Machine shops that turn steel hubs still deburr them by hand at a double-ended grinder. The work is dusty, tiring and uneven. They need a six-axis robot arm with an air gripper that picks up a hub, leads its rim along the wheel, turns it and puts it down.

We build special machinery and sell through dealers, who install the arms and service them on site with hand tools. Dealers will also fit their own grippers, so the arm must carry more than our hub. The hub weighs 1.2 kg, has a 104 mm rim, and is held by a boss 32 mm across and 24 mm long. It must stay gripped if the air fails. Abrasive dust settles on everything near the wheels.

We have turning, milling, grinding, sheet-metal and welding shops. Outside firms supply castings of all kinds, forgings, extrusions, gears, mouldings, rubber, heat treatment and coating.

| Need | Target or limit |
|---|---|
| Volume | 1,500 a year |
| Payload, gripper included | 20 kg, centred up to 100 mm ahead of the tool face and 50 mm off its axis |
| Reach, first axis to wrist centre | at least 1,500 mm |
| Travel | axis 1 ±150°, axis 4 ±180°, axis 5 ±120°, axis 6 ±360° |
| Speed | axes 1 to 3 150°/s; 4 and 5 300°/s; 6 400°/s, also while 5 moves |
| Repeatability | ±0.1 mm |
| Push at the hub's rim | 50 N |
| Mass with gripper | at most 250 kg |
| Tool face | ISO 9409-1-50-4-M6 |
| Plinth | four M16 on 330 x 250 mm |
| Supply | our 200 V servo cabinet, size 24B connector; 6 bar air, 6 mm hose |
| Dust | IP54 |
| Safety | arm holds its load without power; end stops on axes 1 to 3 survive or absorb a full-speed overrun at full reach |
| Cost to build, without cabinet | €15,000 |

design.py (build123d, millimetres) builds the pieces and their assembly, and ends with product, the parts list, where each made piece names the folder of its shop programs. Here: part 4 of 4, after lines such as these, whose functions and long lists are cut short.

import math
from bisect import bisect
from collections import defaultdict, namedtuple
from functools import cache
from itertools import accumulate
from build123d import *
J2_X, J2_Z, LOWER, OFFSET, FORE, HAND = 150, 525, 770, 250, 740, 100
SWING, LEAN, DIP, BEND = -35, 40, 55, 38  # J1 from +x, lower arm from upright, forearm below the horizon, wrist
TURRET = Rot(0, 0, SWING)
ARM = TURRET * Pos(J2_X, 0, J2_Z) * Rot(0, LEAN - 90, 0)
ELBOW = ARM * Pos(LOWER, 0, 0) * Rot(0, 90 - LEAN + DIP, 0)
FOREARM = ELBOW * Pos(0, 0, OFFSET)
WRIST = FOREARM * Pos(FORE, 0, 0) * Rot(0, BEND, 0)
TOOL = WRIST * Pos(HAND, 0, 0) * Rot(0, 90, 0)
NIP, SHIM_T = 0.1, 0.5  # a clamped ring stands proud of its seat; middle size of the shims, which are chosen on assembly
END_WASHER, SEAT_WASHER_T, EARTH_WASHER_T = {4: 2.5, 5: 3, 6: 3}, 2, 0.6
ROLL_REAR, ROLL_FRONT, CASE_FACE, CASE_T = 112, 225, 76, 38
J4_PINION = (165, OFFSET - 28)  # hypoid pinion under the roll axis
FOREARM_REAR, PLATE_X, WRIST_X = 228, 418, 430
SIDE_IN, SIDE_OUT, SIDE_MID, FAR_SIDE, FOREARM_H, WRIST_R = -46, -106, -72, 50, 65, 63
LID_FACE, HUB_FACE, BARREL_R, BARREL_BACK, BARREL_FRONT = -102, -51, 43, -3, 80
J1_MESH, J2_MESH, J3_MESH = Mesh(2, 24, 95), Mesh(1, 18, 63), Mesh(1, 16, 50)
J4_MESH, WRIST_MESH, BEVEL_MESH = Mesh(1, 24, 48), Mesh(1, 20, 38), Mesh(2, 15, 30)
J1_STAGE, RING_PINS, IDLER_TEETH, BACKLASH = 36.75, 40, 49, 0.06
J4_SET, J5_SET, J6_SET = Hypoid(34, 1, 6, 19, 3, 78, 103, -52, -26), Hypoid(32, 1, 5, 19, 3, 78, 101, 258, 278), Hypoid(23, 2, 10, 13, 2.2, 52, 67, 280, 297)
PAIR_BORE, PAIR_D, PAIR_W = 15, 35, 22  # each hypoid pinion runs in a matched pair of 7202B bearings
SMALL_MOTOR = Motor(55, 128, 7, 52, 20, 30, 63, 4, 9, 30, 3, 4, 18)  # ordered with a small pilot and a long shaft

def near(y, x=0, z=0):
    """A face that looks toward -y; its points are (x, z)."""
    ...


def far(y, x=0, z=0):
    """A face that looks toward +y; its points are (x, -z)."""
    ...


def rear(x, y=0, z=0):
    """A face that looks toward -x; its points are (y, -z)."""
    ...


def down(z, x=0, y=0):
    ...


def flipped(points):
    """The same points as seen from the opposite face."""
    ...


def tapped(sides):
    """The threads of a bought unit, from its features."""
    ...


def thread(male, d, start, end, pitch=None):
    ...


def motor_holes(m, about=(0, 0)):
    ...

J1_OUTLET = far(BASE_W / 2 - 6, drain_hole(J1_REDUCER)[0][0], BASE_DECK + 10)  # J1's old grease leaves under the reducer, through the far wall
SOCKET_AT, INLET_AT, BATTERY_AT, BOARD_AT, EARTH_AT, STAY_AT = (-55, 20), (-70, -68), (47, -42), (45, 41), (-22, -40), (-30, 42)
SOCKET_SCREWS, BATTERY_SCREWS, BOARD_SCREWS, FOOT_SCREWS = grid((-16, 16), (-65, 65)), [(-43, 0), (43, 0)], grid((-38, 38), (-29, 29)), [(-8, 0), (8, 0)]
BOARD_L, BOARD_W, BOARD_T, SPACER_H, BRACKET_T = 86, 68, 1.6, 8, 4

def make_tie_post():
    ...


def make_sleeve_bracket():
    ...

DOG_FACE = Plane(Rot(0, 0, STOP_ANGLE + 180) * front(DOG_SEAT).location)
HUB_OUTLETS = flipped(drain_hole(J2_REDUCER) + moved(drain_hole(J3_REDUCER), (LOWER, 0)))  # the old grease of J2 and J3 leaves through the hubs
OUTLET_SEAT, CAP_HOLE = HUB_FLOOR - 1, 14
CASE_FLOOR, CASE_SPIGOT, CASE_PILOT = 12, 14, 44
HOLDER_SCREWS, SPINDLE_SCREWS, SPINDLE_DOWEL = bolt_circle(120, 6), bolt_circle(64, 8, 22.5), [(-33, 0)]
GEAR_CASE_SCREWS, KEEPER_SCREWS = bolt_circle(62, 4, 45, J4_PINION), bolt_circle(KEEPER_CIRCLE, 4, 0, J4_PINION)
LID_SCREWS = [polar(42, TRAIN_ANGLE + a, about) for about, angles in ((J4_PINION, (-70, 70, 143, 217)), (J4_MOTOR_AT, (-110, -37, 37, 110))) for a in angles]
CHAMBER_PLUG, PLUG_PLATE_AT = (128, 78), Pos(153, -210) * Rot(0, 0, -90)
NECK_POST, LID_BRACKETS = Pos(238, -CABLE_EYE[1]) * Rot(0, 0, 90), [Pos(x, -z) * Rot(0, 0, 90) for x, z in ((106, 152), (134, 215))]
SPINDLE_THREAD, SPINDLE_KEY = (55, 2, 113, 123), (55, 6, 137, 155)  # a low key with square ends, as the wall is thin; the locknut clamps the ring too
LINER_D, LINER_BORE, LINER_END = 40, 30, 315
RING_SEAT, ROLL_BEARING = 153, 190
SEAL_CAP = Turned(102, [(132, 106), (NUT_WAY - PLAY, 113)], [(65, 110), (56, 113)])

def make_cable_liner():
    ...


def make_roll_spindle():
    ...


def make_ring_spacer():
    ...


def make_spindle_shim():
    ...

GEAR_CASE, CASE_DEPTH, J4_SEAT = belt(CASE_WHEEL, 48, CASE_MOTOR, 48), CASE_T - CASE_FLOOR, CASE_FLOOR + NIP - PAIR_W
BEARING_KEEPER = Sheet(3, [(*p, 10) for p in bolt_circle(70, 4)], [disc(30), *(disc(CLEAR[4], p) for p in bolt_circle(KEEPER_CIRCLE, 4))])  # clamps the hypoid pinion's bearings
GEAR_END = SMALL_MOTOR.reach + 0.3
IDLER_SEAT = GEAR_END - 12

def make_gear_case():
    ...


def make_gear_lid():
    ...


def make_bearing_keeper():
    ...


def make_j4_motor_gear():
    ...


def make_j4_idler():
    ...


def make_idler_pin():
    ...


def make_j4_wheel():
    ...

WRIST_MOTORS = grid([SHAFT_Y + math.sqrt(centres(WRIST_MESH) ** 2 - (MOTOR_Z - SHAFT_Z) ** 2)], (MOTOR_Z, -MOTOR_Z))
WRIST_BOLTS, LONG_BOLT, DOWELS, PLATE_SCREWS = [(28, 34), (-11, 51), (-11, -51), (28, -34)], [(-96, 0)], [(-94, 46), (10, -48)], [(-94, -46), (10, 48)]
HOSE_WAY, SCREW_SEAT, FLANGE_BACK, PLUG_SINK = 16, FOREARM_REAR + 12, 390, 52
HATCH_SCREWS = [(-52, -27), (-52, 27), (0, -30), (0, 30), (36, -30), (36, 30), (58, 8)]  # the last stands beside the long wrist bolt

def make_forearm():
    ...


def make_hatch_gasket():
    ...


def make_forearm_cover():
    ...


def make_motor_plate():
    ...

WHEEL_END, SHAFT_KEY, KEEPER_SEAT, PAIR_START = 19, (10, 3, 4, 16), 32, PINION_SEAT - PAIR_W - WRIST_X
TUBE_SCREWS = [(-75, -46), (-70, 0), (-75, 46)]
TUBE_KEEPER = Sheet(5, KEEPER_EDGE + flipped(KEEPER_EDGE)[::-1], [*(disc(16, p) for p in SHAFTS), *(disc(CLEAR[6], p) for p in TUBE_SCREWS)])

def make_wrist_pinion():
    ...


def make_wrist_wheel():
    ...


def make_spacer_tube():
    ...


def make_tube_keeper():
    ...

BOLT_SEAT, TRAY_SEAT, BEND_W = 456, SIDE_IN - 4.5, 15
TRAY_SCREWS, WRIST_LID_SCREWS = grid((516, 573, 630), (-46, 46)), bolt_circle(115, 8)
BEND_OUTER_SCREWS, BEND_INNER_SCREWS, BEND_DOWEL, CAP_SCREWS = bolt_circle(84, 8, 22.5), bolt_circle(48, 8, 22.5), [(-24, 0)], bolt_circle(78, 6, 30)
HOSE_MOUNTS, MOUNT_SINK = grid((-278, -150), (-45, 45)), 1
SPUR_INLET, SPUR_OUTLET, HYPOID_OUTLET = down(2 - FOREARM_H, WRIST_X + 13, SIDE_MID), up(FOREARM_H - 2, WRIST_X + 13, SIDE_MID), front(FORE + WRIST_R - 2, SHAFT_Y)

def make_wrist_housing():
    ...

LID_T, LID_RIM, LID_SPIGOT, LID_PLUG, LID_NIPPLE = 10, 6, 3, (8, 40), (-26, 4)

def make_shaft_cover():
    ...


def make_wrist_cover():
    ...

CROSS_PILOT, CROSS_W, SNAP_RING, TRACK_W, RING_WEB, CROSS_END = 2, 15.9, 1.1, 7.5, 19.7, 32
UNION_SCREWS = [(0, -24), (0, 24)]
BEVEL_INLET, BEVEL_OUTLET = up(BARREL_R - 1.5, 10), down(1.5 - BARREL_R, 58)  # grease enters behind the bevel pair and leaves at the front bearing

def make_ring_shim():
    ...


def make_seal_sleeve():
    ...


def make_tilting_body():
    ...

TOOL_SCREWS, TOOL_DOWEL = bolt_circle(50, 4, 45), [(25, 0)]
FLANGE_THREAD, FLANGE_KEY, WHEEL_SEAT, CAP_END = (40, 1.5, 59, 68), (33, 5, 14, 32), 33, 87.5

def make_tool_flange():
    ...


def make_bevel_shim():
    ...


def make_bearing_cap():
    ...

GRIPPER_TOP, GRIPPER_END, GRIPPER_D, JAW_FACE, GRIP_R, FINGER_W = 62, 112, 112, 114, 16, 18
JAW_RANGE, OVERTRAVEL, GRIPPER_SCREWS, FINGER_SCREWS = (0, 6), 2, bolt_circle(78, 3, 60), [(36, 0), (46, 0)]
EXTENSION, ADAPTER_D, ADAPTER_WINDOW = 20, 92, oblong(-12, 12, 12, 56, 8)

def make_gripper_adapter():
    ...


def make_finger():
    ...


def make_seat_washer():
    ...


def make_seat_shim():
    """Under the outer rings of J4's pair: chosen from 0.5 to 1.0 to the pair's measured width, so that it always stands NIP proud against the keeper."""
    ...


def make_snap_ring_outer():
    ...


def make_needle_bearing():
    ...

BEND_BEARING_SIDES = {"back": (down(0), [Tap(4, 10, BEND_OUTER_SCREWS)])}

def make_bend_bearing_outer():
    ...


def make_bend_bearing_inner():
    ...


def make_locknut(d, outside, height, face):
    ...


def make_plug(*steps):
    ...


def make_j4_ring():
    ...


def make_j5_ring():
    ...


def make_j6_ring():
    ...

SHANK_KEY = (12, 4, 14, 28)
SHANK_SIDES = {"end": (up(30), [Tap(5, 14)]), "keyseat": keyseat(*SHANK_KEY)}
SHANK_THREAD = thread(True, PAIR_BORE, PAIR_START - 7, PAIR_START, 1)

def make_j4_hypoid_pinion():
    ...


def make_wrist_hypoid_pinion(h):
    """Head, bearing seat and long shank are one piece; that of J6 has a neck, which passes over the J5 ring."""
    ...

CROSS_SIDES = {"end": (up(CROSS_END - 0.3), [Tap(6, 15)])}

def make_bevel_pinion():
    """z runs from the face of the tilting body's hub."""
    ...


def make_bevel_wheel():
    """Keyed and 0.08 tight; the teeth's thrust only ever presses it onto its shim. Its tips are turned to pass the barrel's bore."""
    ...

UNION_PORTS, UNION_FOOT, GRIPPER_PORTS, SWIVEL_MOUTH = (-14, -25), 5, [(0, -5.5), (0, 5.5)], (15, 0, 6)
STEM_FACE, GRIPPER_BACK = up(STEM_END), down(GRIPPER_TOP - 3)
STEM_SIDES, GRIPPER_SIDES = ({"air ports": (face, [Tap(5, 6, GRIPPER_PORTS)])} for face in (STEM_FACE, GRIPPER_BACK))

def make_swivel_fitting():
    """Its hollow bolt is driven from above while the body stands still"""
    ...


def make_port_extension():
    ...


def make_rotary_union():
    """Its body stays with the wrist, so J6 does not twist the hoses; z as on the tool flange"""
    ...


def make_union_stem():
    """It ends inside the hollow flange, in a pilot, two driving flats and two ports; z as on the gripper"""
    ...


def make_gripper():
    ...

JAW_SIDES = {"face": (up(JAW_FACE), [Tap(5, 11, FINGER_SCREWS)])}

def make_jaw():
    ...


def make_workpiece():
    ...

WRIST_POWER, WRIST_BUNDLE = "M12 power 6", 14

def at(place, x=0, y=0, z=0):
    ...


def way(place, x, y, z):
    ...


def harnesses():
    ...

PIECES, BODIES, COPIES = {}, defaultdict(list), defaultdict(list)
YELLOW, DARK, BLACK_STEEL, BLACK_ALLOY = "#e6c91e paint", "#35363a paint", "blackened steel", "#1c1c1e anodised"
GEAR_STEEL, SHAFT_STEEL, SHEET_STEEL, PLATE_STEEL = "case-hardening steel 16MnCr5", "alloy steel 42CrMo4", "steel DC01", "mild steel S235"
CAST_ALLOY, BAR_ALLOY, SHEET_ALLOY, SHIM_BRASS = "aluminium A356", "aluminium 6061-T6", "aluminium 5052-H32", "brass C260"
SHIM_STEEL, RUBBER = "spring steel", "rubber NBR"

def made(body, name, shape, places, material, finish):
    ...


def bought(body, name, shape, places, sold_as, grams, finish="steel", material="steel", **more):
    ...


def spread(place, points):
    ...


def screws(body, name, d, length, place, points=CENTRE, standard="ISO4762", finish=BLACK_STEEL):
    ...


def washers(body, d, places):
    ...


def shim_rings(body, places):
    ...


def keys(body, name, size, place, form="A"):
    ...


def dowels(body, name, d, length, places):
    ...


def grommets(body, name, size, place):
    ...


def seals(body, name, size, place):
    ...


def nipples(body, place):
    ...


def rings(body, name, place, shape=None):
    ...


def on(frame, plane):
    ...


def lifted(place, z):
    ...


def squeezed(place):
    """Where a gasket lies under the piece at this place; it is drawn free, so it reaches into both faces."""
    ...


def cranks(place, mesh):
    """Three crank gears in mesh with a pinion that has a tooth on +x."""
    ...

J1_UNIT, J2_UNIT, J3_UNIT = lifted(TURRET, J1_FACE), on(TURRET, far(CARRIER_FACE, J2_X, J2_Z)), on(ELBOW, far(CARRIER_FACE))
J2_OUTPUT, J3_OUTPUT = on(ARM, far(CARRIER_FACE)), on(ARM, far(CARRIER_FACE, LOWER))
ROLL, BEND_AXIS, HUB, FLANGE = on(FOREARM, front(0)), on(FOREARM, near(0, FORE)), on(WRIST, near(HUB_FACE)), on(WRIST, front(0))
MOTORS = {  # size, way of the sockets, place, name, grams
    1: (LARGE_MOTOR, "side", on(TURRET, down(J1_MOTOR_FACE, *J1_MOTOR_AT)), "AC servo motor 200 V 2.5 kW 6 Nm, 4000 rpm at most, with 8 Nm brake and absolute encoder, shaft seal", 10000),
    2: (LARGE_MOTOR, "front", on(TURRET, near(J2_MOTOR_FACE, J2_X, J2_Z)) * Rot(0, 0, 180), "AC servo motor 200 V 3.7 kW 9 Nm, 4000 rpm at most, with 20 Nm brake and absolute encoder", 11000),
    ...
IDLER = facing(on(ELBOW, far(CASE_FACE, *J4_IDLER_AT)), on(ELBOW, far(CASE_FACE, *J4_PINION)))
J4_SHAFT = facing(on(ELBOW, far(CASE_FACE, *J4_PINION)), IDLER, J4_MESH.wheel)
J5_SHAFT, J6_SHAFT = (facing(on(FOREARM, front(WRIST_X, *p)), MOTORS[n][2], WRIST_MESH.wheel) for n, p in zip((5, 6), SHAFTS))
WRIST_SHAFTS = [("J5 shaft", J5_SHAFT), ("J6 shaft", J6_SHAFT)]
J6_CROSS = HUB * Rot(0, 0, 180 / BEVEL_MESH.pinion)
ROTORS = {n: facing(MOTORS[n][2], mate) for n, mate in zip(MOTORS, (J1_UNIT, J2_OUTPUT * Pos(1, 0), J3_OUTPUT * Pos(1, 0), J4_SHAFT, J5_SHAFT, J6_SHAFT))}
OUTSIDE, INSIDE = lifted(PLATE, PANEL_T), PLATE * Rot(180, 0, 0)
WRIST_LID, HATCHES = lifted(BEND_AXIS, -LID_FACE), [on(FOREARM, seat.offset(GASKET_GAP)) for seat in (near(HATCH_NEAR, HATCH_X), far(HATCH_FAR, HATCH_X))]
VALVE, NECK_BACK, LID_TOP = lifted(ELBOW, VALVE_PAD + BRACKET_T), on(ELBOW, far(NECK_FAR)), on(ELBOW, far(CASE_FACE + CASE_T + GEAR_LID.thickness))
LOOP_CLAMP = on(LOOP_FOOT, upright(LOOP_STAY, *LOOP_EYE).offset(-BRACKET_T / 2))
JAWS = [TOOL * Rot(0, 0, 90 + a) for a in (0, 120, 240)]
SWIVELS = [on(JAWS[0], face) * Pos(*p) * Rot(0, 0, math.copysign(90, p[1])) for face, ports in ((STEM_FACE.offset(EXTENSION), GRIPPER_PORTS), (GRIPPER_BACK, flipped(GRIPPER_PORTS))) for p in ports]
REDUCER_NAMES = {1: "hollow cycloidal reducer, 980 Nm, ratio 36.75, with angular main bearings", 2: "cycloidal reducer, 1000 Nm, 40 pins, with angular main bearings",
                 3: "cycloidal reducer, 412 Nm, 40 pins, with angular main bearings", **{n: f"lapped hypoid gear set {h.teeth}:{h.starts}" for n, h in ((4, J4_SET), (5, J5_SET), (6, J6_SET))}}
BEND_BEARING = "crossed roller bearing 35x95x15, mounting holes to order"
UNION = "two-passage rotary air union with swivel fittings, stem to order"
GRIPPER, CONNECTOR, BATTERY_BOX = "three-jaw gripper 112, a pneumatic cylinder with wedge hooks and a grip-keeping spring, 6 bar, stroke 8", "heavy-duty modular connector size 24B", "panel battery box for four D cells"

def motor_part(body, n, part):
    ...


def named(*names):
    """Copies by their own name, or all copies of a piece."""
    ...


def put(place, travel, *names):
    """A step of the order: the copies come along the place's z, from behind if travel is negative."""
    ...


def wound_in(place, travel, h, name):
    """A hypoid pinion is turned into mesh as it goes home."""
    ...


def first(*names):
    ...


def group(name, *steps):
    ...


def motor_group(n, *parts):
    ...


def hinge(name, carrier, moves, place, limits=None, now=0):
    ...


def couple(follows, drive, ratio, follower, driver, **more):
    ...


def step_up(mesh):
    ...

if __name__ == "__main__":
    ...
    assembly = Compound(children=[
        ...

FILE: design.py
        *seals("elbow", "J4 rear seal", (50, 65, 8), lifted(ROLL, SEAL_CAP.start)),  # J4 rear seal
        *screws("elbow", "Holder screw", 5, 20, on(ROLL, down(SEAL_CAP.start)), HOLDER_SCREWS),  # Holder screw
        *made("elbow", "Gear case", make_gear_case(), ELBOW, BAR_ALLOY, YELLOW),  # Gear case
        *screws("elbow", "Gear case screw", 5, 20, on(ELBOW, far(CASE_FACE + CASE_FLOOR)), flipped(GEAR_CASE_SCREWS)),  # Gear case screw
        *bought("elbow", "Seat shim", make_seat_shim(), lifted(J4_SHAFT, J4_SEAT - SHIM_T), "shim washer DIN 988 25x35x0.5, selected on assembly", 1.8),  # Seat shim
        *rings("elbow", "Hypoid bearing outer", lifted(J4_SHAFT, J4_SEAT)),  # Hypoid bearing outer
        *made("elbow", "Bearing keeper", make_bearing_keeper(), on(ELBOW, far(CASE_FACE + CASE_FLOOR + NIP, *J4_PINION)), SHEET_STEEL, BLACK_STEEL),  # Bearing keeper
        *screws("elbow", "Keeper screw", 4, 10, on(ELBOW, far(CASE_FACE + CASE_FLOOR + NIP + BEARING_KEEPER.thickness)), flipped(KEEPER_SCREWS)),  # Keeper screw
        *made("elbow", "Gear lid", make_gear_lid(), on(ELBOW, far(CASE_FACE + CASE_T)), SHEET_ALLOY, YELLOW),  # Gear lid
        *screws("elbow", "Gear lid screw", 4, 12, LID_TOP, flipped(LID_SCREWS), "ISO10642"),  # Gear lid screw
        *made("elbow", "Tie post", make_tie_post(), NECK_BACK * NECK_POST, PLATE_STEEL, "zinc steel"),  # Tie post
        *made("elbow", "Sleeve bracket", make_sleeve_bracket(), [LID_TOP * place for place in LID_BRACKETS], PLATE_STEEL, YELLOW),  # Sleeve bracket
        *[c for place in (NECK_BACK * NECK_POST, *(LID_TOP * p for p in (*LID_BRACKETS, PLUG_PLATE_AT))) for c in screws("elbow", "Elbow bracket screw", 4, 10, lifted(place, BRACKET_T), FOOT_SCREWS)],  # Elbow bracket screw
        *motor_part("elbow", 4, "motor"),  # J4 motor
        *motor_part("elbow", 4, "stator"),  # J4 stator
        *motor_part("elbow", 4, "brake"),  # J4 brake
        *motor_part("elbow", 4, "encoder"),  # J4 encoder
        *motor_part("J4 rotor", 4, "rotor"),  # J4 rotor
        *screws("elbow", "J4 motor screw", 4, 16, on(MOTORS[4][2], down(-SMALL_MOTOR.flange)), motor_holes(SMALL_MOTOR)),  # J4 motor screw
        *made("J4 rotor", "J4 motor gear", make_j4_motor_gear(), ROTORS[4], GEAR_STEEL, "steel"),  # J4 motor gear
        *[c for n in (4, 5, 6) for c in washers(f"J{n} rotor", 4, lifted(ROTORS[n], GEAR_END))],  # Washer M4
        *[c for n in (4, 5, 6) for c in screws(f"J{n} rotor", "Gear screw", 4, 10, lifted(ROTORS[n], GEAR_END + END_WASHER[4]))],  # Gear screw
        *bought("J4 shaft", "J4 hypoid pinion", make_j4_hypoid_pinion(), J4_SHAFT, REDUCER_NAMES[4], 130, threads=tapped(SHANK_SIDES)),  # J4 hypoid pinion
        *shim_rings("J4 shaft", lifted(J4_SHAFT, J4_SEAT - SHIM_T)),  # Shim ring
        *rings("J4 shaft", "Hypoid bearing inner", lifted(J4_SHAFT, J4_SEAT)),  # Hypoid bearing inner
        *keys("J4 shaft", "Shank key", SHANK_KEY, J4_SHAFT),  # Shank key
        *made("J4 shaft", "J4 wheel", make_j4_wheel(), J4_SHAFT, GEAR_STEEL, "steel"),  # J4 wheel
        *washers("J4 shaft", 5, lifted(J4_SHAFT, GEAR_END)),  # Washer M5
        *screws("J4 shaft", "Shank screw", 5, 12, lifted(J4_SHAFT, GEAR_END + END_WASHER[5]), standard="ISO7380"),  # Shank screw
        *made("forearm", "Forearm", make_forearm(), FOREARM, CAST_ALLOY, YELLOW),  # Forearm
        *made("forearm", "Roll spindle", make_roll_spindle(), ROLL, SHAFT_STEEL, BLACK_STEEL),  # Roll spindle
        *rings("forearm", "Roll front bearing inner", lifted(ROLL, ROLL_BEARING)),  # Roll front bearing inner
        *rings("forearm", "Roll rear bearing inner", lifted(ROLL, 126)),  # Roll rear bearing inner
        *made("forearm", "Ring spacer", make_ring_spacer(), ROLL, SHAFT_STEEL, "steel"),  # Ring spacer
        *made("forearm", "Spindle shim", make_spindle_shim(), lifted(ROLL, 139), SHIM_STEEL, "steel"),  # Spindle shim
        *keys("forearm", "Spindle key", SPINDLE_KEY, ROLL, "B"),  # Spindle key
        *bought("forearm", "J4 hypoid ring", make_j4_ring(), ROLL, REDUCER_NAMES[4], 520),  # J4 hypoid ring
        *bought("forearm", "Spindle locknut", make_locknut(55, 75, 11, 61), on(ROLL, down(126)), "locknut KM11 M55x2", 150, threads=thread(False, 55, 0, 11, 2)),  # Spindle locknut
        *dowels("forearm", "Spindle dowel", 6, 12, spread(lifted(ROLL, FOREARM_REAR - 5), SPINDLE_DOWEL)),  # Spindle dowel
        *bought("forearm", "Spindle washer", make_seat_washer(), spread(lifted(ROLL, SCREW_SEAT), SPINDLE_SCREWS), "hardened washer 8.4x16x2, captive on its screw", 2),  # Spindle washer
        *screws("forearm", "Spindle screw", 8, 25, lifted(ROLL, SCREW_SEAT + SEAT_WASHER_T), SPINDLE_SCREWS),  # Spindle screw
        *made("forearm", "Cable liner", make_cable_liner(), ROLL, "acetal (POM)", "black plastic"),  # Cable liner
        *grommets("forearm", "Liner grommet", (LINER_BORE, WRIST_BUNDLE, 14), on(ROLL, down(LINER_END))),  # Liner grommet
        *grommets("forearm", "Hose grommet", (HOSE_WAY, 8, WRIST_X - PLATE_X, 2), lifted(ROLL, PLATE_X)),  # Hose grommet
        *made("forearm", "Hatch gasket", make_hatch_gasket(), [squeezed(place) for place in HATCHES], RUBBER, "black rubber"),  # Hatch gasket
        *made("forearm", "Forearm cover", make_forearm_cover(), HATCHES, SHEET_ALLOY, YELLOW),  # Forearm cover
        *screws("forearm", "Near cover screw", 4, 12, lifted(HATCHES[0], 3), HATCH_SCREWS, "ISO7380"),  # Near cover screw
        *screws("forearm", "Far cover screw", 4, 12, lifted(HATCHES[1], 3), HATCH_SCREWS, "ISO7380"),  # Far cover screw
        *made("forearm", "Motor plate", make_motor_plate(), FOREARM, BAR_ALLOY, YELLOW),  # Motor plate
        *dowels("forearm", "Wrist dowel", 6, 28, spread(lifted(ROLL, PLATE_X - 8), DOWELS)),  # Wrist dowel
        *screws("forearm", "Plate screw", 5, 16, on(FOREARM, rear(PLATE_X + 5.5)), flipped(PLATE_SCREWS)),  # Plate screw
        *motor_part("forearm", 5, "motor"),  # J5 motor
        *motor_part("forearm", 5, "stator"),  # J5 stator
        *motor_part("forearm", 5, "brake"),  # J5 brake
        *motor_part("forearm", 5, "encoder"),  # J5 encoder
        *motor_part("J5 rotor", 5, "rotor"),  # J5 rotor
        *motor_part("forearm", 6, "motor"),  # J6 motor
        *motor_part("forearm", 6, "stator"),  # J6 stator
        *motor_part("forearm", 6, "brake"),  # J6 brake
        *motor_part("forearm", 6, "encoder"),  # J6 encoder
        *motor_part("J6 rotor", 6, "rotor"),  # J6 rotor
        *screws("forearm", "Wrist motor screw", 4, 16, on(FOREARM, rear(PLATE_X - SMALL_MOTOR.flange)), [p for m in WRIST_MOTORS for p in motor_holes(SMALL_MOTOR, m)]),  # Wrist motor screw
        *[c for n in (5, 6) for c in made(f"J{n} rotor", "Wrist pinion", make_wrist_pinion(), ROTORS[n], GEAR_STEEL, "steel")],  # Wrist pinion
        *[c for body, place in WRIST_SHAFTS for c in made(body, "Wrist wheel", make_wrist_wheel(), place, GEAR_STEEL, "steel")],  # Wrist wheel
        *[c for body, place in WRIST_SHAFTS for c in keys(body, "Shaft key", SHAFT_KEY, place)],  # Shaft key
        *[c for body, place in WRIST_SHAFTS for c in rings(body, "Shaft bearing inner", lifted(place, -6))],  # Shaft bearing inner
        *rings("forearm", "Shaft bearing outer", [lifted(place, -6) for _, place in WRIST_SHAFTS]),  # Shaft bearing outer
        *made("elbow", "Idler pin", make_idler_pin(), IDLER, SHAFT_STEEL, BLACK_STEEL),  # Idler pin
        *rings("elbow", "Shaft bearing inner", [lifted(IDLER, IDLER_SEAT + z) for z in (0, 6)]),  # Shaft bearing inner
        *rings("J4 idler", "Shaft bearing outer", [lifted(IDLER, IDLER_SEAT + z) for z in (0, 6)]),  # Shaft bearing outer
        *made("J4 idler", "J4 idler", make_j4_idler(), IDLER, GEAR_STEEL, "steel"),  # J4 idler
        *washers("elbow", 4, lifted(IDLER, GEAR_END)),  # Washer M4
        *screws("elbow", "Gear screw", 4, 10, lifted(IDLER, GEAR_END + END_WASHER[4])),  # Gear screw
        *[c for body, place in WRIST_SHAFTS for c in shim_rings(body, lifted(place, PAIR_START + PAIR_W))],  # Shim ring
        *[c for body, place in WRIST_SHAFTS for c in rings(body, "Hypoid bearing inner", lifted(place, PAIR_START))],  # Hypoid bearing inner
        *[c for body, place in WRIST_SHAFTS for c in bought(body, "Pinion locknut", make_locknut(15, 25, 5, 21), on(place, down(PAIR_START)), "locknut KM2 M15x1", 10, threads=thread(False, 15, 0, 5, 1))],  # Pinion locknut
        *rings("forearm", "Hypoid bearing outer", [lifted(place, PAIR_START) for _, place in WRIST_SHAFTS]),  # Hypoid bearing outer
        *made("forearm", "Spacer tube", make_spacer_tube(), [place for _, place in WRIST_SHAFTS], BAR_ALLOY, "aluminium"),  # Spacer tube
        *made("forearm", "Tube keeper", make_tube_keeper(), lifted(ROLL, WRIST_X + KEEPER_SEAT - TUBE_KEEPER.thickness), "steel C45", BLACK_STEEL),  # Tube keeper
        *screws("forearm", "Tube keeper screw", 6, 16, on(FOREARM, rear(WRIST_X + KEEPER_SEAT - TUBE_KEEPER.thickness)), TUBE_SCREWS),  # Tube keeper screw
        *bought("J5 shaft", "J5 hypoid pinion", make_wrist_hypoid_pinion(J5_SET), J5_SHAFT, REDUCER_NAMES[5], 315, threads=SHANK_THREAD),  # J5 hypoid pinion
        *bought("J6 shaft", "J6 hypoid pinion", make_wrist_hypoid_pinion(J6_SET), J6_SHAFT, REDUCER_NAMES[6], 315, threads=SHANK_THREAD),  # J6 hypoid pinion
        *made("forearm", "Wrist housing", make_wrist_housing(), FOREARM, CAST_ALLOY, YELLOW),  # Wrist housing
        *screws("forearm", "Wrist bolt", 8, 55, lifted(ROLL, BOLT_SEAT), WRIST_BOLTS),  # Wrist bolt
        *screws("forearm", "Long wrist bolt", 6, 50, on(FOREARM, rear(FLANGE_BACK)), LONG_BOLT),  # Long wrist bolt
        *bought("forearm", "Key way plug", make_plug((10, 3)), spread(on(FOREARM, rear(FOREARM_REAR + PLUG_SINK + 3)), LONG_BOLT), "sealing screw plug M10x12", 5, BLACK_STEEL, threads=thread(True, 10, 3, -9)),  # Key way plug
        *made("forearm", "Shaft cover", make_shaft_cover(), on(FOREARM, far(TRAY_SEAT)), SHEET_ALLOY, YELLOW),  # Shaft cover
        *screws("forearm", "Shaft cover screw", 4, 8, on(FOREARM, far(TRAY_SEAT + 2)), TRAY_SCREWS, "ISO7380"),  # Shaft cover screw
        *seals("forearm", "J5 seal", (60, 72, 4), lifted(BEND_AXIS, -SIDE_IN)),  # J5 seal
        *bought("forearm", "Bend bearing outer", make_bend_bearing_outer(), lifted(BEND_AXIS, -HUB_FACE), BEND_BEARING, 420, threads=tapped(BEND_BEARING_SIDES)),  # Bend bearing outer
        *screws("forearm", "Bend bearing screw", 4, 12, on(FOREARM, far(SIDE_IN, FORE)), BEND_OUTER_SCREWS, "ISO10642"),  # Bend bearing screw
        *made("forearm", "Wrist cover", make_wrist_cover(), WRIST_LID, BAR_ALLOY, YELLOW),  # Wrist cover
        *screws("forearm", "Wrist cover screw", 4, 14, lifted(WRIST_LID, LID_RIM), WRIST_LID_SCREWS),  # Wrist cover screw
        *bought("forearm", "Grease plug", make_plug((12, 0), (19, 3)), WRIST_LID * Pos(*LID_PLUG, LID_T), "screw plug DIN 908 M12", 14, BLACK_STEEL, threads=thread(True, 12, 0, -9)),  # Grease plug
        *nipples("forearm", WRIST_LID * Pos(*LID_NIPPLE, LID_T)),  # Grease nipple
        *nipples("forearm", on(FOREARM, SPUR_INLET)),  # Grease nipple
        *nipples("wrist", on(WRIST, BEVEL_INLET)),  # Grease nipple
        *screws("lower arm", "Outlet screw", 6, 6, on(ARM, near(OUTLET_SEAT)), HUB_OUTLETS),  # Outlet screw
        *[c for port in (SPUR_OUTLET, HYPOID_OUTLET) for c in screws("forearm", "Outlet screw", 6, 6, on(FOREARM, port))],  # Outlet screw
        *screws("wrist", "Outlet screw", 6, 6, on(WRIST, BEVEL_OUTLET)),  # Outlet screw
        *screws("forearm", "Mount screw", 5, 6, lifted(WRIST_LID, -MOUNT_SINK), HOSE_MOUNTS, "ISO7380"),  # Mount screw
        *made("wrist", "Tilting body", make_tilting_body(), WRIST, CAST_ALLOY, YELLOW),  # Tilting body
        *made("wrist", "Seal sleeve", make_seal_sleeve(), HUB, "bearing steel 100Cr6", "steel"),  # Seal sleeve
        *dowels("wrist", "Ring dowel", 4, 28, spread(lifted(HUB, -9), BEND_DOWEL)),  # Ring dowel
        *bought("wrist", "Bend bearing inner", make_bend_bearing_inner(), HUB, BEND_BEARING, 200),  # Bend bearing inner
        *made("wrist", "Ring shim", make_ring_shim(), lifted(HUB, BEND_W), SHIM_BRASS, "brass"),  # Ring shim
        *bought("wrist", "J5 hypoid ring", make_j5_ring(), HUB, REDUCER_NAMES[5], 290),  # J5 hypoid ring
        *screws("wrist", "Ring screw", 5, 30, lifted(HUB, RING_WEB), BEND_INNER_SCREWS, "ISO10642"),  # Ring screw
        *rings("wrist", "Pinion bearing outer", lifted(HUB, CROSS_PILOT - CROSS_W), make_snap_ring_outer()),  # Pinion bearing outer
        *bought("wrist", "Needle bearing", make_needle_bearing(), lifted(HUB, 7), "drawn cup needle bearing HK2212", 13),  # Needle bearing
        *rings("wrist", "Flange rear bearing outer", lifted(FLANGE, WHEEL_SEAT)),  # Flange rear bearing outer
        *rings("wrist", "Flange bearing outer", lifted(FLANGE, 70)),  # Flange bearing outer
        *made("wrist", "Bearing cap", make_bearing_cap(), FLANGE, "steel C45", BLACK_STEEL),  # Bearing cap
        *screws("wrist", "Bearing cap screw", 4, 16, lifted(FLANGE, 85), CAP_SCREWS),  # Bearing cap screw
        *seals("wrist", "J6 front seal", (50, 62, 7), on(FLANGE, down(CAP_END))),  # J6 front seal
        *seals("wrist", "J6 rear seal", (30, 37, 4), lifted(FLANGE, 0)),  # J6 rear seal
        *bought("wrist", "Rotary union", make_rotary_union(), FLANGE, UNION, 60, BLACK_ALLOY, "aluminium"),  # Rotary union
        *screws("wrist", "Union screw", 4, 10, on(FLANGE, down(BARREL_BACK - UNION_FOOT)), UNION_SCREWS),  # Union screw
        *bought("flange", "Union stem", make_union_stem(), JAWS[0], UNION, 78, "aluminium", "aluminium", threads=tapped(STEM_SIDES)),  # Union stem
        *bought("flange", "Port extension", make_port_extension(), spread(on(JAWS[0], STEM_FACE), GRIPPER_PORTS), "air extension M5 male-female, hexagon 8, 20 long", 8, "nickel", "brass",
                threads=thread(True, 5, 0, -4) + thread(False, 5, EXTENSION, EXTENSION - 6)),  # Port extension
        *bought("J6 cross shaft", "Bevel pinion", make_bevel_pinion(), J6_CROSS, "bevel pinion m2 z15 with splined shank, case-hardened and lapped", 115, threads=tapped(CROSS_SIDES)),  # Bevel pinion
        *shim_rings("J6 cross shaft", [lifted(HUB, CROSS_PILOT - CROSS_W - SHIM_T), lifted(HUB, CROSS_PILOT)]),  # Shim ring
        *rings("J6 cross shaft", "Pinion bearing inner", lifted(HUB, CROSS_PILOT - CROSS_W)),  # Pinion bearing inner
        *bought("J6 cross shaft", "J6 hypoid ring", make_j6_ring(), J6_CROSS, REDUCER_NAMES[6], 150),  # J6 hypoid ring
        *washers("J6 cross shaft", 6, lifted(HUB, CROSS_END)),  # Washer M6
        *screws("J6 cross shaft", "Cross shaft screw", 6, 16, lifted(HUB, CROSS_END + END_WASHER[6])),  # Cross shaft screw
        *made("flange", "Tool flange", make_tool_flange(), FLANGE, SHAFT_STEEL, BLACK_STEEL),  # Tool flange
        *rings("flange", "Flange bearing inner", lifted(FLANGE, 70)),  # Flange bearing inner
        *rings("flange", "Flange rear bearing inner", lifted(FLANGE, WHEEL_SEAT)),  # Flange rear bearing inner
        *bought("flange", "Flange locknut", make_locknut(40, 58, 9, 50), on(FLANGE, down(70)), "locknut KM8 M40x1.5", 85, threads=thread(False, 40, 0, 9, 1.5)),  # Flange locknut
        *made("flange", "Bevel shim", make_bevel_shim(), lifted(FLANGE, WHEEL_SEAT - SHIM_T), SHIM_STEEL, "steel"),  # Bevel shim
        *keys("flange", "Flange key", FLANGE_KEY, FLANGE),  # Flange key
        *bought("flange", "Bevel wheel", make_bevel_wheel(), FLANGE, "bevel gear m2 z30, case-hardened and lapped", 160),  # Bevel wheel
        *made("flange", "Gripper adapter", make_gripper_adapter(), JAWS[0], BAR_ALLOY, BLACK_ALLOY),  # Gripper adapter
        *dowels("flange", "Tool dowel", 6, 12, spread(lifted(FLANGE, HAND - 6), TOOL_DOWEL)),  # Tool dowel
        *screws("flange", "Tool screw", 6, 16, lifted(TOOL, 10), TOOL_SCREWS),  # Tool screw
        *bought("flange", "Gripper", make_gripper(), JAWS[0], GRIPPER, 1700, BLACK_ALLOY, "aluminium", threads=tapped(GRIPPER_SIDES)),  # Gripper
        *screws("flange", "Gripper screw", 6, 30, lifted(JAWS[0], GRIPPER_END - 30), GRIPPER_SCREWS),  # Gripper screw
        *bought("flange", "Swivel fitting", make_swivel_fitting(), SWIVELS, "push-in banjo fitting M5 for 4 mm hose", 6, "nickel", "brass", threads=thread(True, 5, 0, -4)),  # Swivel fitting
        *[c for k, jaw in enumerate(JAWS, 1) for c in bought(f"jaw {k}", "Jaw", make_jaw(), jaw, GRIPPER, 95, threads=tapped(JAW_SIDES))],  # Jaw
        *[c for k, jaw in enumerate(JAWS, 1) for c in made(f"jaw {k}", "Finger", make_finger(), jaw, SHAFT_STEEL, BLACK_STEEL)],  # Finger
        *[c for k, jaw in enumerate(JAWS, 1) for c in screws(f"jaw {k}", "Finger screw", 5, 18, lifted(jaw, JAW_FACE + 10), FINGER_SCREWS)],  # Finger screw
        *bought("flange", "Workpiece", make_workpiece(), TOOL, "turned hub, the part to be deburred", 1150, "#5c5a52 steel", prop=True),  # Workpiece
    ])

    # Seals, grommets and m6 dowels bring their own oversize and are drawn as fitted
    PRESSED = [("J1 main seal-1", "J1 reducer case-1"), ("J2 main seal-1", "J2 reducer case-1"), ("J3 main seal-1", "J3 reducer case-1"), ("Pipe seal-1", "Turret-1"),
               ("J2 input seal-1", "Turret-1"), ("J3 input seal-1", "Elbow housing-1"), ("J4 front seal-1", "Elbow housing-1"), ("J4 rear seal-1", "Seal cap-1"),
               ("J5 seal-1", "Wrist housing-1"), ("J6 front seal-1", "Bearing cap-1"), ("J6 rear seal-1", "Tilting body-1"), ("Grommet-1", "Elbow housing-1"),
               ("Roll front bearing outer-1", "Elbow housing-1"), ("Roll front bearing inner-1", "Roll spindle-1"), ("Roll rear bearing outer-1", "Bearing holder-1"),
               ("Pinion bearing outer-1", "Tilting body-1"), ("Needle bearing-1", "J5 hypoid ring-1"), ("Seal sleeve-1", "Tilting body-1"), ("Ring dowel-1", "Tilting body-1"),
               ("Flange rear bearing outer-1", "Tilting body-1"), ("Flange rear bearing inner-1", "Tool flange-1"),
               ("Bevel wheel-1", "Tool flange-1"), ("Union stem-1", "Tool flange-1"), ("Tool dowel-1", "Gripper adapter-1"), ("Spindle dowel-1", "Forearm-1"),
               ("Pipe cap-1", "Turret-1"), ("Pipe grommet-1", "Pipe cap-1"), ("Cable liner-1", "Roll spindle-1"), ("Liner grommet-1", "Cable liner-1"), ("Hose grommet-1", "Motor plate-1"), ("Idler pin-1", "Gear case-1"),
               ("Cap plug-1", "Hub cap-1"), ("Loop grommet-1", "Loop stay-1"),
               *(pair for k, seat in enumerate(("Base-1", "Turret-1", "Elbow housing-1"), 1) for pair in ((f"Stop pin-{k}", seat), (f"Stop buffer-{k}", f"Stop pin-{k}"))),
               *(pair for k in (1, 2) for pair in ((f"Shaft bearing inner-{k}", f"J{k + 4} hypoid pinion-1"), (f"Wrist wheel-{k}", f"J{k + 4} hypoid pinion-1"), (f"Shaft bearing outer-{k + 2}", "J4 idler-1"),
                                                   (f"Wrist dowel-{k}", "Motor plate-1"), (f"Hub dowel-{k}", "Lower arm-1")))]

    ORDER = [
        first("Base"), put(J1_UNIT, 70, "Stop pin-1", "Earth washer-1"), put(J1_UNIT, 40, "Stop buffer-1", "Base earth screw"), put(J1_UNIT, 30, "Cable pipe"), put(J1_UNIT, 140, "Pipe O-ring", "Drain O-ring-1"),
        put(J1_OUTLET.location, 20, "Drain plug"),
        group("J1 reducer", first("J1 reducer case", "J1 reducer carrier", "J1 reducer input"), put(J1_UNIT, -30, "J1 main seal"), put(J1_UNIT, 40, "J1 O-ring"),
              put(J1_UNIT, 30, "Centre wheel"), put(J1_UNIT, 40, "Centre wheel screw")),
        group("turret", first("Turret"), put(J1_UNIT, -140, "Pipe cap"), put(J1_UNIT, -90, "Pipe seal"), put(J2_UNIT, 50, "J2 input seal"), put(J1_UNIT, -110, "@J1 reducer"), put(J1_UNIT, -70, "J1 case screw")),
        put(J1_UNIT, 150, "@turret"), put(J1_UNIT, -290, "J1 output screw"),
        put(on(TURRET, DOG_FACE), 80, "Stop dog"), put(on(TURRET, DOG_FACE), 110, "Stop dog screw"),
        put(J1_UNIT, 70, "Sleeve bracket-1", "Stop pin-2", "Rear bumper", "Grease nipple-1", "Outlet screw-1"), put(J1_UNIT, 100, "Bracket screw", "Stop buffer-2"),
        group("J2 reducer", first("J2 reducer case", "J2 reducer carrier", "J2 crank"), put(J2_UNIT, -30, "J2 main seal"), put(J2_UNIT, 40, "J2 O-ring")),
        put(J2_UNIT, -72, "@J2 reducer"), put(J2_UNIT, -60, "J2 case screw"), put(J2_UNIT, 30, "Grease nipple-2", "Outlet screw-2"),
        motor_group(1, "J1 pinion", "J1 pinion screw"), put(ROTORS[1], -90, "@J1 drive"), put(ROTORS[1], -240, "J1 motor screw"),
        motor_group(2, "J2 pinion", "J2 sealing washer", "J2 pinion screw"), put(ROTORS[2], -100, "@J2 drive"), put(ROTORS[2], -240, "J2 motor screw"),
        group("lower arm", first("Lower arm"), put(J2_UNIT, 20, "Hub O-ring", "Drain O-ring-2", "Drain O-ring-3", "Hub dowel"), put(J2_UNIT, -60, "Earth washer-3", "Outlet screw-5", "Outlet screw-6"), put(J2_UNIT, -60, "Arm earth screw")),
        put(J2_UNIT, -80, "@lower arm"), put(J2_UNIT, -90, "J2 clamp ring"), put(J2_UNIT, -90, "J2 output screw"),
        group("J3 reducer", first("J3 reducer case", "J3 reducer carrier", "J3 crank"), put(J3_UNIT, -30, "J3 main seal"), put(J3_UNIT, 40, "J3 O-ring")),
        motor_group(3, "J3 pinion", "J3 sealing washer", "J3 pinion screw"), motor_group(4),
        group("spindle", first("Roll spindle"), put(ROLL, -120, "Roll front bearing inner", "Roll front bearing outer"), put(ROLL, -100, "Ring spacer"), put(ROLL * Rot(0, 90, 0), 20, "Spindle key")),
        group("seal cap", first("Seal cap"), put(ROLL, -20, "J4 rear seal")),
        group("J4 pinion", first("J4 hypoid pinion"), put(J4_SHAFT, 50, "Shim ring-1"), put(J4_SHAFT, 50, "Hypoid bearing inner-1", "Hypoid bearing outer-1"), put(J4_SHAFT * Rot(0, 90, 0), 20, "Shank key-1")),
        group("idler", first("J4 idler"), *(put(IDLER, -20, f"Shaft bearing inner-{k}", f"Shaft bearing outer-{k}") for k in (4, 3))),
        group("gear case", first("Gear case"), put(IDLER, 50, "Idler pin"), put(J4_SHAFT, -50, "@J4 drive"), put(J4_SHAFT, -170, "J4 motor screw")),
        group("elbow", first("Elbow housing"), put(J3_UNIT, 50, "J3 input seal", "Grease nipple-3", "Grease nipple-4", "Outlet screw-3"), put(J3_UNIT, -90, "@J3 reducer"), put(J3_UNIT, -60, "J3 case screw", "Stop pin-3", "Chamber plug", "Grommet"),
              put(J3_UNIT, -40, "Stop buffer-3"), put(J3_UNIT, 100, "@J3 drive"), put(J3_UNIT, 220, "J3 motor screw"), put(ROLL, 140, "@spindle"), put(ROLL, 30, "J4 front seal"), put(ROLL, -70, "J4 hypoid ring"), put(ROLL, -60, "Spindle shim"),
              put(ROLL, -60, "Bearing holder"), put(ROLL, -60, "Roll rear bearing inner", "Roll rear bearing outer"), put(ROLL, -50, "Spindle locknut"), put(ROLL, -30, "@seal cap"), put(ROLL, -40, "Holder screw"),
              put(J4_SHAFT, 150, "@gear case"), put(J4_SHAFT, 60, "Gear case screw", "Seat shim"), wound_in(J4_SHAFT, 96, J4_SET, "@J4 pinion"), put(J4_SHAFT, 40, "Bearing keeper"), put(J4_SHAFT, 40, "Keeper screw"),
              put(J4_SHAFT, 40, "J4 wheel"), put(IDLER, 40, "@idler"), put(J4_SHAFT, 40, "J4 motor gear"), put(J4_SHAFT, 20, "Washer M4-1", "Washer M4-4", "Washer M5"),
              put(J4_SHAFT, 30, "Gear screw-1", "Gear screw-4", "Shank screw"), put(J4_SHAFT, 20, "Gear lid"), put(J4_SHAFT, 30, "Gear lid screw", "Outlet screw-4"),
              put(J4_SHAFT, 60, "Tie post", "Sleeve bracket-2", "Sleeve bracket-3", "Plug plate"), put(J4_SHAFT, 60, "Elbow bracket screw"), put(ELBOW, 30, "Loop stay"), put(ELBOW, 120, "Valve block"), put(ELBOW, 60, "Valve screw")),
        put(J3_UNIT, 60, "@elbow"), put(J3_UNIT, -50, "J3 clamp ring"), put(J3_UNIT, -80, "J3 output screw"), put(J3_UNIT, -20, "Hub cap"), put(J3_UNIT, -30, "Hub cap screw", "Cap plug"),
        group("forearm", first("Forearm"), put(ROLL, -20, "Spindle dowel")), put(ROLL, 30, "@forearm"), put(ROLL, 200, "Spindle washer"), put(ROLL, 220, "Spindle screw"), put(ROLL, -230, "Cable liner"),
        group("cross shaft", first("Bevel pinion"), put(HUB, 60, "Shim ring-4"), put(HUB, 60, "Pinion bearing inner", "Pinion bearing outer"), put(HUB, 60, "Shim ring-5")),
        group("bearing cap", first("Bearing cap"), put(FLANGE, 20, "J6 front seal")),
        group("flange", first("Tool flange"), put(FLANGE, -100, "@bearing cap"), put(FLANGE, -100, "Flange bearing inner", "Flange bearing outer"), put(FLANGE, -90, "Flange locknut"),
              put(FLANGE, -50, "Flange rear bearing inner", "Flange rear bearing outer"), put(FLANGE, -50, "Bevel shim"), put(FLANGE * Rot(0, 90, 0), 20, "Flange key"), put(FLANGE, -40, "Bevel wheel"), put(FLANGE, -130, "Union stem")),
        group("tilting body", first("Tilting body"), put(HUB, 20, "Seal sleeve", "Ring dowel"), put(HUB, 50, "@cross shaft"), put(FLANGE, 100, "@flange"), put(FLANGE, 40, "Bearing cap screw"), put(FLANGE, -20, "J6 rear seal"),
              put(WRIST, 20, "Grease nipple-7"), put(WRIST, -20, "Outlet screw-9")),
        *(group(f"J{k + 4} shaft", first(f"J{k + 4} hypoid pinion"), put(ROLL, -270, f"Shim ring-{k + 1}"), put(ROLL, -270, f"Hypoid bearing inner-{k + 1}", f"Hypoid bearing outer-{k + 1}"),
                put(ROLL, -250, f"Pinion locknut-{k}"), put(shaft * Rot(0, 90, 0), 30, f"Shaft key-{k}")) for k, shaft in ((1, J5_SHAFT), (2, J6_SHAFT))),
        group("J5 ring", first("J5 hypoid ring"), put(HUB, 30, "Needle bearing")),
        motor_group(5, "Wrist pinion-1", "Washer M4-2", "Gear screw-2"), motor_group(6, "Wrist pinion-2", "Washer M4-3", "Gear screw-3"),
        group("wrist", first("Wrist housing"), put(HUB, -20, "J5 seal"), put(HUB, 70, "Bend bearing inner", "Bend bearing outer"), put(HUB, -30, "Bend bearing screw"), put(HUB, -60, "@tilting body"),
              put(HUB, 60, "Ring shim"), put(HUB, 60, "@J5 ring"), put(HUB, 70, "Ring screw"), put(HUB, 60, "J6 hypoid ring"), put(HUB, 30, "Washer M6"), put(HUB, 40, "Cross shaft screw"),
              wound_in(J5_SHAFT, -285, J5_SET, "@J5 shaft"), wound_in(J6_SHAFT, -304, J6_SET, "@J6 shaft"), put(ROLL, -250, "Spacer tube"), put(ROLL, -50, "Tube keeper"), put(ROLL, -50, "Tube keeper screw"),
              put(ROLL, -40, "Wrist wheel"), *(put(ROLL, -20, f"Shaft bearing inner-{k}", f"Shaft bearing outer-{k}") for k in (1, 2)), put(ROLL, -30, "Motor plate"), put(ROLL, -40, "Wrist dowel", "Plate screw", "Hose grommet"),
              put(ROLL, -60, "@J5 drive"), put(ROLL, -60, "@J6 drive"), put(ROLL, -170, "Wrist motor screw"), put(HUB, 30, "Wrist cover"), put(HUB, 30, "Wrist cover screw", "Grease plug", "Grease nipple-5", "Mount screw"),
              put(FOREARM, -20, "Grease nipple-6"), put(FOREARM, 20, "Outlet screw-7"), put(ROLL, 20, "Outlet screw-8")),
        put(ROLL, 150, "@wrist"), put(ROLL, 90, "Wrist bolt"), {"put": named("Long wrist bolt"), "path": [way(FOREARM, -77, 0, 0), way(FOREARM, 0, -40, 0)]}, put(ROLL, -30, "Key way plug"),
        put(HUB, -30, "Shaft cover"), put(HUB, -30, "Shaft cover screw"),
        put(TOOL, -150, "Rotary union"), put(TOOL, -40, "Union screw"), put(TOOL, 30, "Port extension"),
        group("adapter", first("Gripper adapter"), put(TOOL, -20, "Tool dowel")), put(TOOL, 30, "@adapter"), put(TOOL, 80, "Tool screw"), put(TOOL, 60, "Swivel fitting-1", "Swivel fitting-2"),
        group("gripper", first("Gripper", "Jaw"), put(TOOL, -20, "Swivel fitting-3", "Swivel fitting-4")),
        put(TOOL, 40, "@gripper"), put(TOOL, 70, "Gripper screw"), put(TOOL, 20, "Finger"), put(TOOL, 30, "Finger screw"),
        group("connector plate", first("Connector plate"), put(OUTSIDE, 20, "Socket gasket", "Battery gasket"), put(OUTSIDE, 80, "Robot socket", "Socket insert", "Battery box", "Air inlet"), put(OUTSIDE, 40, "Socket screw", "Battery box screw"),
              put(INSIDE, 20, "Base stay", "Board spacer", "Inlet nut", "Earth washer-2", "Earth block"), put(INSIDE, 30, "Stay screw", "Earth screw", "Earth block screw"), put(INSIDE, 20, "Encoder board"),
              put(INSIDE, 20, "Board screw"), put(INSIDE, 200, "Panel gasket")),
        put(OUTSIDE, 200, "@connector plate"), put(OUTSIDE, 30, "Panel screw"), put(OUTSIDE, 80, "Cell"), put(OUTSIDE, 20, "Battery lid"), put(OUTSIDE, 30, "Battery lid screw"), put(OUTSIDE, 40, "Robot plug"),
        put(J1_UNIT, 30, "Pipe grommet"), put(LOOP_CLAMP, -20, "Loop grommet"), {"put": named("Liner grommet"), "path": [way(FOREARM, 22, 0, 0), way(FOREARM, 0, 80, 0)]},
        put(J2_UNIT, -50, "Cable cover"), put(J2_UNIT, -30, "Cable cover screw"), {"put": named("Cable hood"), "path": [[0, 0, 18], way(TURRET, 0, -9, 0), way(TURRET, 0, -6, 170)]}, put(J1_UNIT, 30, "Hood screw"),
        put(HATCHES[0], 20, "Hatch gasket-1"), put(HATCHES[1], 20, "Hatch gasket-2"),
        put(HATCHES[0], 20, "Forearm cover-1"), put(HATCHES[0], 20, "Near cover screw"), put(HATCHES[1], 20, "Forearm cover-2"), put(HATCHES[1], 20, "Far cover screw"), put(TOOL, 40, "Workpiece"),
    ]

    product = {
        "name": "Six-axis deburring robot arm",
        "yearly": 1500,
        "pieces": PIECES,
        "bodies": BODIES,
        "joins": [[a, b, "press"] for a, b in PRESSED],
        "joints": [
            hinge("J1", "base", "turret", J1_UNIT, (-170, 170), SWING),
            hinge("J2", "turret", "lower arm", J2_UNIT, (-90, 160), LEAN),
            hinge("J3", "lower arm", "elbow", J3_UNIT, (-182, 75), DIP - LEAN),  # from square to the lower arm
            hinge("J4", "elbow", "forearm", lifted(ROLL, ROLL_FRONT), (-200, 200)),
            hinge("J5", "forearm", "wrist", on(WRIST, far(0)), (-140, 140), BEND),
            hinge("J6", "wrist", "flange", TOOL, (-450, 450)),
            *(hinge(f"J{n} motor", body, f"J{n} rotor", ROTORS[n]) for n, body in zip(MOTORS, ("turret", "turret", "elbow", "elbow", "forearm", "forearm"))),
            hinge("J1 input", "turret", "centre wheel", J1_UNIT),
            *(hinge(f"J{n} crank {k}", "lower arm", f"J{n} crank {k}", place) for n, unit, mesh in ((2, J2_OUTPUT, J2_MESH), (3, J3_OUTPUT, J3_MESH)) for k, place in enumerate(cranks(unit, mesh), 1)),
            hinge("J4 shaft", "elbow", "J4 shaft", J4_SHAFT), hinge("J4 idler", "elbow", "J4 idler", IDLER),
            hinge("J5 shaft", "forearm", "J5 shaft", J5_SHAFT), hinge("J6 shaft", "forearm", "J6 shaft", J6_SHAFT), hinge("J6 cross shaft", "wrist", "J6 cross shaft", HUB),
            *({"name": f"jaw {k}", "type": "slide", "on": "flange", "moves": f"jaw {k}", "at": at(jaw, 36, 0, 100), "axis": way(jaw, 1, 0, 0), "range": JAW_RANGE} for k, jaw in enumerate(JAWS, 1)),
        ],
        "couples": [
            couple("J1 input", "J1", -J1_STAGE, "J1 reducer input-1", "J1 reducer carrier-1", unit=True),
            couple("J1 motor", "J1 input", step_up(J1_MESH), "J1 pinion-1", "Centre wheel-1"),
            *(couple(f"J{n} crank {k}", f"J{n}", sense * RING_PINS, f"J{n} crank-{k}", f"J{n} reducer {output}-1", unit=True) for n, sense, output in ((2, -1, "carrier"), (3, 1, "case")) for k in (1, 2, 3)),
            *(couple(f"J{n} motor", f"J{n} crank 1", step_up(mesh) + 1 / RING_PINS, f"J{n} pinion-1", f"J{n} crank-1", planet=True) for n, mesh in ((2, J2_MESH), (3, J3_MESH))),
            # The hypoid sets are open pairs, bought lapped, that run in the robot's own bearings
            couple("J4 shaft", "J4", J4_SET.teeth / J4_SET.starts, "J4 hypoid pinion-1", "J4 hypoid ring-1"),
            couple("J4 idler", "J4 shaft", -J4_MESH.wheel / IDLER_TEETH, "J4 idler-1", "J4 wheel-1"),
            couple("J4 motor", "J4 idler", -IDLER_TEETH / J4_MESH.pinion, "J4 motor gear-1", "J4 idler-1"),
            couple("J5 shaft", "J5", J5_SET.teeth / J5_SET.starts, "J5 hypoid pinion-1", "J5 hypoid ring-1"),
            couple("J5 motor", "J5 shaft", -step_up(WRIST_MESH), "Wrist pinion-1", "Wrist wheel-1"),
            couple("J6 cross shaft", "J6", -step_up(BEVEL_MESH), "Bevel pinion-1", "Bevel wheel-1"),
            couple("J6 shaft", "J6 cross shaft", J6_SET.teeth / J6_SET.starts, "J6 hypoid pinion-1", "J6 hypoid ring-1"),  # J5 also turns this shaft 11.5 to 1, which the controller adds
            couple("J6 motor", "J6 shaft", -step_up(WRIST_MESH), "Wrist pinion-2", "Wrist wheel-2"),
        ],
        # rated: motor torque x ratio x efficiency (0.8 cycloidal; 0.6 hypoid, with spur stage and seals); peak: what the gearing bears, and more than the wrist's brakes give
        "drives": [*({"joint": f"J{n}", "by": [f"J{n} motor-1", f"J{n} rotor-1"], "rated": rated, "peak": peak, "speed": speed, "brake": True, **({"with": "J5"} if n == 6 else {})}
                     for n, rated, peak, speed in ((1, 690, 2000, 165), (2, 1000, 2500, 165), (3, 400, 1000, 175), (4, 46, 100, 350), (5, 46, 100, 340), (6, 30, 50, 520))),
                   *({"joint": f"jaw {k}", "by": ["Gripper-1", f"Jaw-{k}"], "rated": 600, "peak": 600, "speed": 80} for k in (1, 2, 3))],
        "tools": [{"on": "Tool flange-1", "at": at(TOOL), "payload_kg": 20}],
        "harnesses": harnesses(),
        "order": ORDER,
        "show": [{"move": {"J2": -10, "J3": -12, "J5": 22}, "seconds": 0.8},
                 {"move": {"J1": 45, "J2": -35, "J3": 20, "J4": 80, "J5": 35}, "seconds": 1.3},
                 {"move": {"J1": 55, "J2": -28, "J3": 12, "J4": 45, "J6": 450}, "seconds": 1.8, "steady": True},
                 {"move": {"J1": 0, "J2": 0, "J3": 0, "J4": 0, "J5": 0, "J6": 0}, "seconds": 1.8},
                 {"move": {f"jaw {k}": JAW_RANGE[1] for k in (1, 2, 3)}, "seconds": 0.4}],
        "stands": False,
        "mounted": named("Base"),
        "spec": {"grams": 225000, "mates": [["Tool flange-1", "PCD 50"]],
                 "volts": 200, "loads": [{"on": "Tool flange-1", "newtons": 200}],
                 "flows": [{"of": "air", "bar": 6, "in": at(OUTSIDE, *INLET_AT, 19), "out": at(OUTSIDE, *INLET_AT, -15), "bore": 3.5}]},
    }
